**Kick-off: racked pipette tips, 1000 µL**

Laboratories that buy our racks want a disposable tip for their 1000 µL hand pipettes, so that nothing carries over between samples. It is a cheap product, used once. Plan for 50 million tips a year.

**Pipette.** The cone is 6.8 mm across at its end and widens by 0.07 mm per mm. The standard socket is 7.4 mm at the mouth, on the same taper, 13 mm deep; the cone's end seats 9 mm in. An ejector sleeve round the cone pushes on the tip's mouth end and travels 4 mm. Mounting should take at most 30 N, ejecting at most 20 N.

**Rack.** Our existing plate has 7.3 mm holes at 9 mm pitch, with 65 mm of room below it and 30 mm above. Tips centred in their holes must not touch. A hard mounting push of 50 N must not damage a racked tip. We make no promise for other racks with 7.9 mm holes.

**Use.**
- Show 100, 500 and 1000 µL by eye, within 5%.
- Keep a full charge at least 10 mm from the pipette's cone.
- Take up 1000 µL of water in about a second, and drain cleanly.
- Reach the floor of a 1.5 ml tube: 40 mm deep, 9 mm bore, narrowing over the last 17 mm to about 3 mm.
- Stay sealed when the point is touched off sideways at 0.5 N.
- Pass ISO 8655 calibration together with the pipette.

It works at 4 to 40 °C with water, ethanol and bleach, and must survive steam at 121 °C for 15 minutes, unloaded. It must be see-through, with the pale blue tint that codes this size. Keep it under 0.7 g.

Some tips will ship loose in bags. One that slides into another must not wedge.

We are a moulder of laboratory plastics. Nobody handles single tips, and we have no printing line.

The designer's answer:

**What the tip has to do**

The tip is a vessel, a seal and a hanger at once. The seal needs a tight, springy socket. The vessel needs thin, clear walls. The hanger has to take 50 N on whatever lies between a 7.3 mm hole and the neighbour's tip at 9 mm pitch. With no handling of single tips and no printing, I want one moulding that leaves the tool complete, marks included. A separate soft seal would add a second material and a joining step to 50 million pieces, so the socket itself must seal.

The material follows from the steam and the chemicals. Polystyrene softens below 121 °C. Polyethylene is cloudy and close to melting there. Polycarbonate is clear, but much stiffer on the cone and less tolerant of alkaline cleaners. I take virgin medical polypropylene, clarified and tinted pale blue.

**Where to put the shoulder**

I measure from the mouth. The cone's end sits at 9 mm and the liquid must stay 10 mm short of it, so the 1000 µL level lies beyond 19 mm. I put it at 24.2 mm, which leaves 15.2 mm of air. The shoulder that hangs the tip goes at the same height and serves as the 1000 µL mark.

The alternative is a short collar with its shoulder at about 12 mm, just past the cone. With an 82 mm tip that hangs 70 mm below the plate, and the rack has 65. At 24.2 mm, 57.8 mm hangs below and 24.2 stands above. A longer collar isn't free either, since it adds air that stretches under the liquid's weight. A 57.8 mm water column pulls 1000 × 9.81 × 0.0578 = 570 Pa. On the roughly 0.5 ml of air between liquid and cone that is 0.56%, or about 3 µL, which calibration has to absorb.

**The bore as a measuring vessel**

The bore narrows all the way from the socket to the orifice, with no ledge to hold a drop. It is 6.25 mm at the shoulder, 5.45 at 42.8 mm, 4.2 at 64.7 mm and 0.8 at the point. Added up as truncated cones from the point, that gives 98, 501 and 1001 µL.

The two lower marks are steps where the outside diameter falls by 0.1 mm. Raised beads would catch in a cavity that is drawn off over the point; falling steps release.

The orifice is a compromise. At 1 ml/s, 0.8 mm gives 2 m/s and a velocity pressure of 2 kPa. At 0.5 mm it would be 5 m/s and 13 kPa, too much for an air cushion to follow briskly. A wider hole holds back air less well. The nose runs from 4.8 to 1.4 mm over 17.3 mm, so it enters the narrowing end of the tube.

**Sealing without a hard push**

A plain tapered socket is the obvious choice. The cone presses by 0.03 mm on the diameter at its seat. On a mean 7.1 mm that is 0.42% strain, or 5.5 MPa of hoop stress at a modulus of 1.3 GPa. With a 0.55 mm wall the contact pressure is 5.5 × 0.55 / 3.55 = 0.85 MPa. Over 8.4 mm of contact that adds up to 160 N. With a friction of 0.16, plus 0.035 for the taper's slope, mounting comes to about 31 N. The limit is 30.

So I relieve the bore by 0.05 mm a side and leave four round sealing rings, at 2, 3, 4 and 5 mm, with their crests on the standard taper. The relief runs out between 8 and 9 mm into a plain seat for the cone's end. The rings meet the cone 0.43 mm before full depth (0.03 / 0.07), and the seat grips its end over the last 0.18 mm. I estimate 22 N to mount and 14 N to eject. The taper's half angle is 2°, far below the 9° that goes with this friction, so it holds by itself. The taper continues to 13 mm, so a slightly thin cone just seats deeper. A lead-in of 7.7 mm at the mouth helps the cone in.

The first ring and the seat are 7 mm apart. A touch-off of 0.5 N at the point, 73 mm from the seat, gives 36.5 N·mm, a pair of 5 N forces. Bending in the nose peaks near 3 MPa.

**Hanging on eight ribs**

A full collar of 8.25 mm at the shoulder would be 1 mm thick over the bore. Cooling time goes roughly with thickness squared, so that is four times the time of the 0.5 mm wall I want. It would also thicken the wall at the seat from 0.57 to 0.8 mm and stiffen the socket.

Eight ribs give the bearing without the bulk. They end square at the shoulder, 8.25 mm over the crests and 0.55 mm wide there. Each overlaps the hole by 0.475 mm and bears on about 0.28 mm², 2.24 mm² in all. At 50 N that is 22 MPa, against a compressive yield near 45. The barrel below starts at 7.05 mm, which leaves 0.125 mm of play a side.

The barrel is also sized for nesting. A loose tip that slides into another stops with its rib ends on the other's mouth face. The tightest place is then 13 mm deep, where a 6.456 mm barrel sits in a 6.49 mm socket. A barrel that started at 7.2 mm would still pass the rack but would wedge there.

**One shot, and how it leaves the tool**

At this volume it is injection moulding in many cavities. With 32 cavities and a 6 s cycle, a year's tips take about 2,600 machine hours. The mould parts at the widest edge of the rim, 8.7 mm across, and from there every outside diameter falls toward the point. The rim is 1 mm high and drafted 1° the other way. The cavity's insert joint crosses the collar at 5.8 mm, where the outside steps down by 0.05 mm.

Two opposed flats, 8.6 mm across, take the gates. They feed the rim, the thickest unbroken ring of wall, load the slender core evenly, and stay clear of the seals, the ejector's face and the wetted bore. The wall is 0.46 to 0.58 mm in the collar, 0.40 at the top of the barrel and 0.30 in the nose. That is a long, thin flow path and needs an easy-flowing grade.

The core's end is piloted in the cavity, to keep the orifice central and the nose wall even. The rings strip off the core: the undercut is about 0.09 mm on 7.26, or 1.2%.

There are no bought parts and nothing to assemble. The tip is moulded, stripped by a sleeve on its rim and parted from its gates. Cameras check point and rim, and a gauge cone checks samples. Then it drops point first into a rack, or goes into a bag, and is wrapped.

**Check against the brief**

- Cone seats 9 mm deep: to be tested. The nominal press there is 0.03 mm, but there is no hard stop, and 0.01 mm on the socket's diameter moves the seat by 0.14 mm.
- Mounting at most 30 N, ejecting at most 20 N: to be tested; estimates 22 and 14 N, but a friction of 0.25 would put both over the limit, and the rings would have to press less.
- Ejection within 4 mm: met; from the nominal seat the grip is gone after 0.43 mm.
- Rack room: met, 57.8 mm below and 24.2 above.
- Centred neighbours clear: met, 0.3 mm between rims. If two upright tips use all their play toward each other, 0.05 mm is left, and a lean or a gate stub can close that.
- 50 N push in the rack: to be tested. The average bearing stress is 22 MPa, but a crooked push loads fewer ribs, and on four it is 45 MPa, the yield. The worst rib's load has to be worked out first, and the rib ends widened if it yields.
- Marks within 5% by eye: to be tested. The nominal volumes are within 2%, but at the 100 µL mark a misreading of 1 mm is 14 µL. Of the 5 µL allowed, the nominal 98 µL leaves 3 on the low side, only 0.2 mm of level; if the eye can't hold that, the bore must be narrower there.
- Liquid 10 mm from the cone: met, 15.2 mm.
- Uptake in about a second, and clean draining: to be tested.
- Floor of the 1.5 ml tube: met. The tip is about 6.2 mm across at the tube's mouth and 1.4 at its floor.
- Seal under a 0.5 N touch-off: to be tested.
- ISO 8655: to be tested with the pipette.
- Steam and chemicals: suited by material; shape after steam to be tested.
- Use at 4 to 40 °C: not shown. Polypropylene is stiffer cold and softer warm, so the socket's forces and seal have to be worked out at both ends.
- Clear, pale blue: met by the grade and tint.
- Mass under 0.7 g: met; 640 mm³ × 0.9 mg/mm³ = 0.58 g.
- No wedging in bags: to be tested. The nominal clearance is only 0.034 mm on the diameter, and moulding spread can use that up; a slimmer barrel is the cure.
- Low cost: not costed.

Three more weak spots remain. The rib crests have only 0.23° to 0.6° of draft and the flanks about 0.15°, so release leans on shrinkage and a good polish; if the ribs drag, they need more taper. The gap round the core's pilot may leave a faint witness at the orifice, where it could hold a drop, so the pilot's fit must be settled before release. And in a 7.9 mm hole the ribs keep only about 0.8 mm² of bearing, over 60 MPa at 50 N, so the tip should not be sold for those racks.

design.py (build123d, millimetres) builds the pieces and their assembly, and ends with product, the parts list, where each made piece names the folder of its shop programs. Its other words: bodies: what moves as one, the first standing still; order: each copy with the way it comes from, and how far; stands: false if it is held, hung or bolted down; yearly: how many are made in a year; spec: the ratings, loads, sizes and flows of such a product.

FILE: design.py
from math import radians, tan

from build123d import *


# Heights from the mouth; the tip is drawn point up
LENGTH = 82
RIM_H = 1
SEAM_Z = 5.8  # tool seam round the collar
SEAT_Z = 9  # where the end of the pipette's cone seats
SHOULDER_Z = 24.2  # rib ends, and the level of 1000 µL
MARK_500_Z = 42.8
MARK_100_Z = 64.7

# Outside diameters
RIM_D = 8.7  # at its upper edge, where the mould parts
COLLAR_D = 8.35
SEAM_D = 8.15
WAIST_D = 7.65  # at the socket's end: the collar follows the socket, with a wall of 0.46 to 0.58
SHOULDER_D = 7.25  # the collar ends in a narrow ledge between the ribs
BARREL_D = 7.05  # the barrel clears another tip's socket, so that nested tips stop on their rib ends
MARK_500_D = 6.2
MARK_100_D = 4.9
POINT_D = 1.4
POINT_R = 0.1
MARK_STEP = 0.1  # the diameter falls by this at each level mark
SEAM_STEP = 0.05

# Rim: two opposed flats take the gates, and keep their stubs clear of the next tip in the rack
RIM_DRAFT = 1
GATES = 2
GATE_FLATS_W = 8.6

# Ribs: they narrow toward their ends and their flanks lean, so they come free as the tip shrinks onto the core
RIBS = 8
RIB_FOOT_W = 0.65  # at the crest
RIB_END_W = 0.55
RIB_LEAN = 5
RIB_R = 0.1
RIB_FOOT_D = 8.55
RIB_SEAM_D = 8.45
RIB_END_D = 8.25

# The tip is sold in its maker's own rack, and is not for the wider "tip hole 1000".
# Round that rack's hole the rib ends bear on 2.2 mm2: 22 MPa at a push of 50 N.
RACK_HOLE_D = 7.3

# Socket "tip 1000": ring crests and seat lie on the standard's taper, and press 0.03 on "tip cone 1000"
SOCKET_D = 7.4
SOCKET_TAPER = 0.07  # on the diameter, a mm
SOCKET_DEPTH = 13
LEAD_IN_D = 7.7
LEAD_IN_H = 0.6
RINGS = 4
RING_Z = 2
RING_PITCH = 1
RING_H = 0.05  # the bore is relieved by this round the rings
RING_R = 0.25
RAMP_H = 1  # the relief runs out into the seat
CONE_D = 6.8  # end of the pipette's cone

# Bore: it holds 1000, 500 and 100 µL, within 2%, from the orifice to these three diameters
BORE_1000_D = 6.25
BORE_500_D = 5.45
BORE_100_D = 4.2
ORIFICE_D = 0.8


def socket_d(z):
    """The standard taper's diameter at a depth z."""
    return SOCKET_D - SOCKET_TAPER * z


def radii(rows):
    """Points of a half section from rows of (diameter, height)."""
    return [(d / 2, z) for d, z in rows]


MOUTH_D = RIM_D - 2 * RIM_H * tan(radians(RIM_DRAFT))
OUTSIDE = [
    (MOUTH_D, 0),
    (RIM_D, RIM_H),
    (COLLAR_D, RIM_H),
    (SEAM_D, SEAM_Z),
    (SEAM_D - SEAM_STEP, SEAM_Z),
    (WAIST_D, SOCKET_DEPTH),
    (SHOULDER_D, SHOULDER_Z),
    (BARREL_D, SHOULDER_Z),
    (MARK_500_D, MARK_500_Z),
    (MARK_500_D - MARK_STEP, MARK_500_Z),
    (MARK_100_D, MARK_100_Z),
    (MARK_100_D - MARK_STEP, MARK_100_Z),
    (POINT_D, LENGTH),
]
BORE = [
    (LEAD_IN_D, 0),
    (socket_d(LEAD_IN_H) + 2 * RING_H, LEAD_IN_H),
    (socket_d(SEAT_Z - RAMP_H) + 2 * RING_H, SEAT_Z - RAMP_H),
    (socket_d(SEAT_Z), SEAT_Z),
    (socket_d(SOCKET_DEPTH), SOCKET_DEPTH),
    (BORE_1000_D, SHOULDER_Z),
    (BORE_500_D, MARK_500_Z),
    (BORE_100_D, MARK_100_Z),
    (ORIFICE_D, LENGTH),
]


def make_bore():
    """The room inside the tip, from the mouth to the orifice."""
    with BuildPart() as bore:
        with BuildSketch(Plane.XZ):
            Polygon((0, 0), *radii(BORE), (0, LENGTH), align=None)
            # Sealing rings
            heights = [RING_Z + i * RING_PITCH for i in range(RINGS)]
            with Locations([(socket_d(z) / 2 + RING_R, z) for z in heights]):
                Circle(RING_R, mode=Mode.SUBTRACT)
        revolve(axis=Axis.Z)
    return bore.part


def make_rib():
    """One tapered rib with a rounded crest, in two lengths that meet at the seam."""
    root = BORE_1000_D / 2
    lower = radii([(RIB_FOOT_D, RIM_H), (RIB_SEAM_D, SEAM_Z)])
    upper = radii([(RIB_SEAM_D - SEAM_STEP, SEAM_Z), (RIB_END_D, SHOULDER_Z)])
    with BuildPart() as rib:
        for length in (lower, upper):
            for crest, z in length:
                top = (RIB_FOOT_W + (RIB_END_W - RIB_FOOT_W) * (z - RIM_H) / (SHOULDER_Z - RIM_H)) / 2
                base = top + (crest - root) * tan(radians(RIB_LEAN))
                with BuildSketch(Plane.XY.offset(z)) as section:
                    Polygon((root, -base), (crest, -top), (crest, top), (root, base), align=None)
                    fillet(section.vertices().group_by(Axis.X)[-1], RIB_R)
            loft(ruled=True)
    return rib.part


def make_tip():
    rib, bore = make_rib(), make_bore()
    with BuildPart() as tip:
        # Rim, collar, barrel and nose
        with BuildSketch(Plane.XZ):
            Polygon((0, 0), *radii(OUTSIDE), (0, LENGTH), align=None)
        revolve(axis=Axis.Z)
        fillet(tip.edges().sort_by(Axis.Z)[-1], POINT_R)
        # Gate flats, drafted like the rim
        with PolarLocations(GATE_FLATS_W / 2, GATES), Locations(Location((0, 0, RIM_H), (0, RIM_DRAFT, 0))):
            Box(RIM_H, RIM_D, 3 * RIM_H, align=(Align.MIN, Align.CENTER, Align.CENTER), mode=Mode.SUBTRACT)
        # Ribs, then the socket and bore
        with PolarLocations(0, RIBS):
            add(rib)
        add(bore, mode=Mode.SUBTRACT)
    return tip.part


if __name__ == "__main__":
    assembly = Compound(children=[
        Location((0, 0, 0)) * make_tip(),  # Tip-1
    ])

# Handling: the cone grips over the last of its way in, and the tip hangs in a rack by its shoulder
GRIP = round((CONE_D - socket_d(SEAT_Z)) / SOCKET_TAPER, 2)
HANG = LENGTH - SHOULDER_Z
EJECTOR_TRAVEL = 4
ON_N, OFF_N, WEIGHT_N = 22, 14, 0.006
ON_RIM = [(MOUTH_D + LEAD_IN_D) / 4, 0, 0]
ON_RIBS = [RIB_END_D / 2, 0, SHOULDER_Z / 2]

product = {
    "name": "Pipette tip, 100 to 1000 µL",
    "yearly": 50_000_000,
    "pieces": {"Tip": {"folder": "tip", "material": "PP medical", "finish": "clear pale blue plastic"}},
    "bodies": {"tip": ["Tip-1"]},
    "order": [{"put": ["Tip-1"]}],
    "stands": False,  # in use it is held on a pipette or hangs in a rack
    "spec": {
        "size": [GATE_FLATS_W, RIM_D, LENGTH],
        "grams": 0.6,
        "mates": [["Tip-1", "tip 1000"]],
        "wetted": ["Tip-1"],
        "meets": ["water", "ethanol", "bleach", "autoclave"],
        "range_c": [4, 121],  # used at 4 to 40; 121 only unloaded, in the autoclave
        "flows": [{"of": "water", "bar": 0.05, "in": [0, 0, LENGTH - 0.5], "out": [0, 0, 0.5], "bore": 0.7}],
        "loads": [{"on": "Tip-1", "newtons": 50, "way": [0, 0, -1], "at": [RIB_END_D / 2 - RIB_R, 0, SHOULDER_Z]}],
        "acts": [
            {"act": "tip on", "mate": "tip cone 1000", "from": 0, "to": SEAT_Z, "grip": "Tip-1", "at": ON_RIBS,
             "by": ["taper"], "curve": [[0, 0], [SEAT_Z - GRIP, 0], [SEAT_Z, ON_N]], "source": "worked"},
            {"act": "lift", "mate": f"tip rack, hole {RACK_HOLE_D}", "from": 0, "to": HANG, "grip": "Tip-1", "at": ON_RIBS,
             "by": ["weight"], "curve": [[0, WEIGHT_N], [HANG, WEIGHT_N]], "source": "worked"},
            {"act": "tip eject", "mate": "tip cone 1000", "from": 0, "to": EJECTOR_TRAVEL, "grip": "Tip-1", "at": ON_RIM,
             "by": ["taper"], "curve": [[0, 0], [0.02, OFF_N], [GRIP, 0], [EJECTOR_TRAVEL, 0]], "source": "worked"},
        ],
    },
}
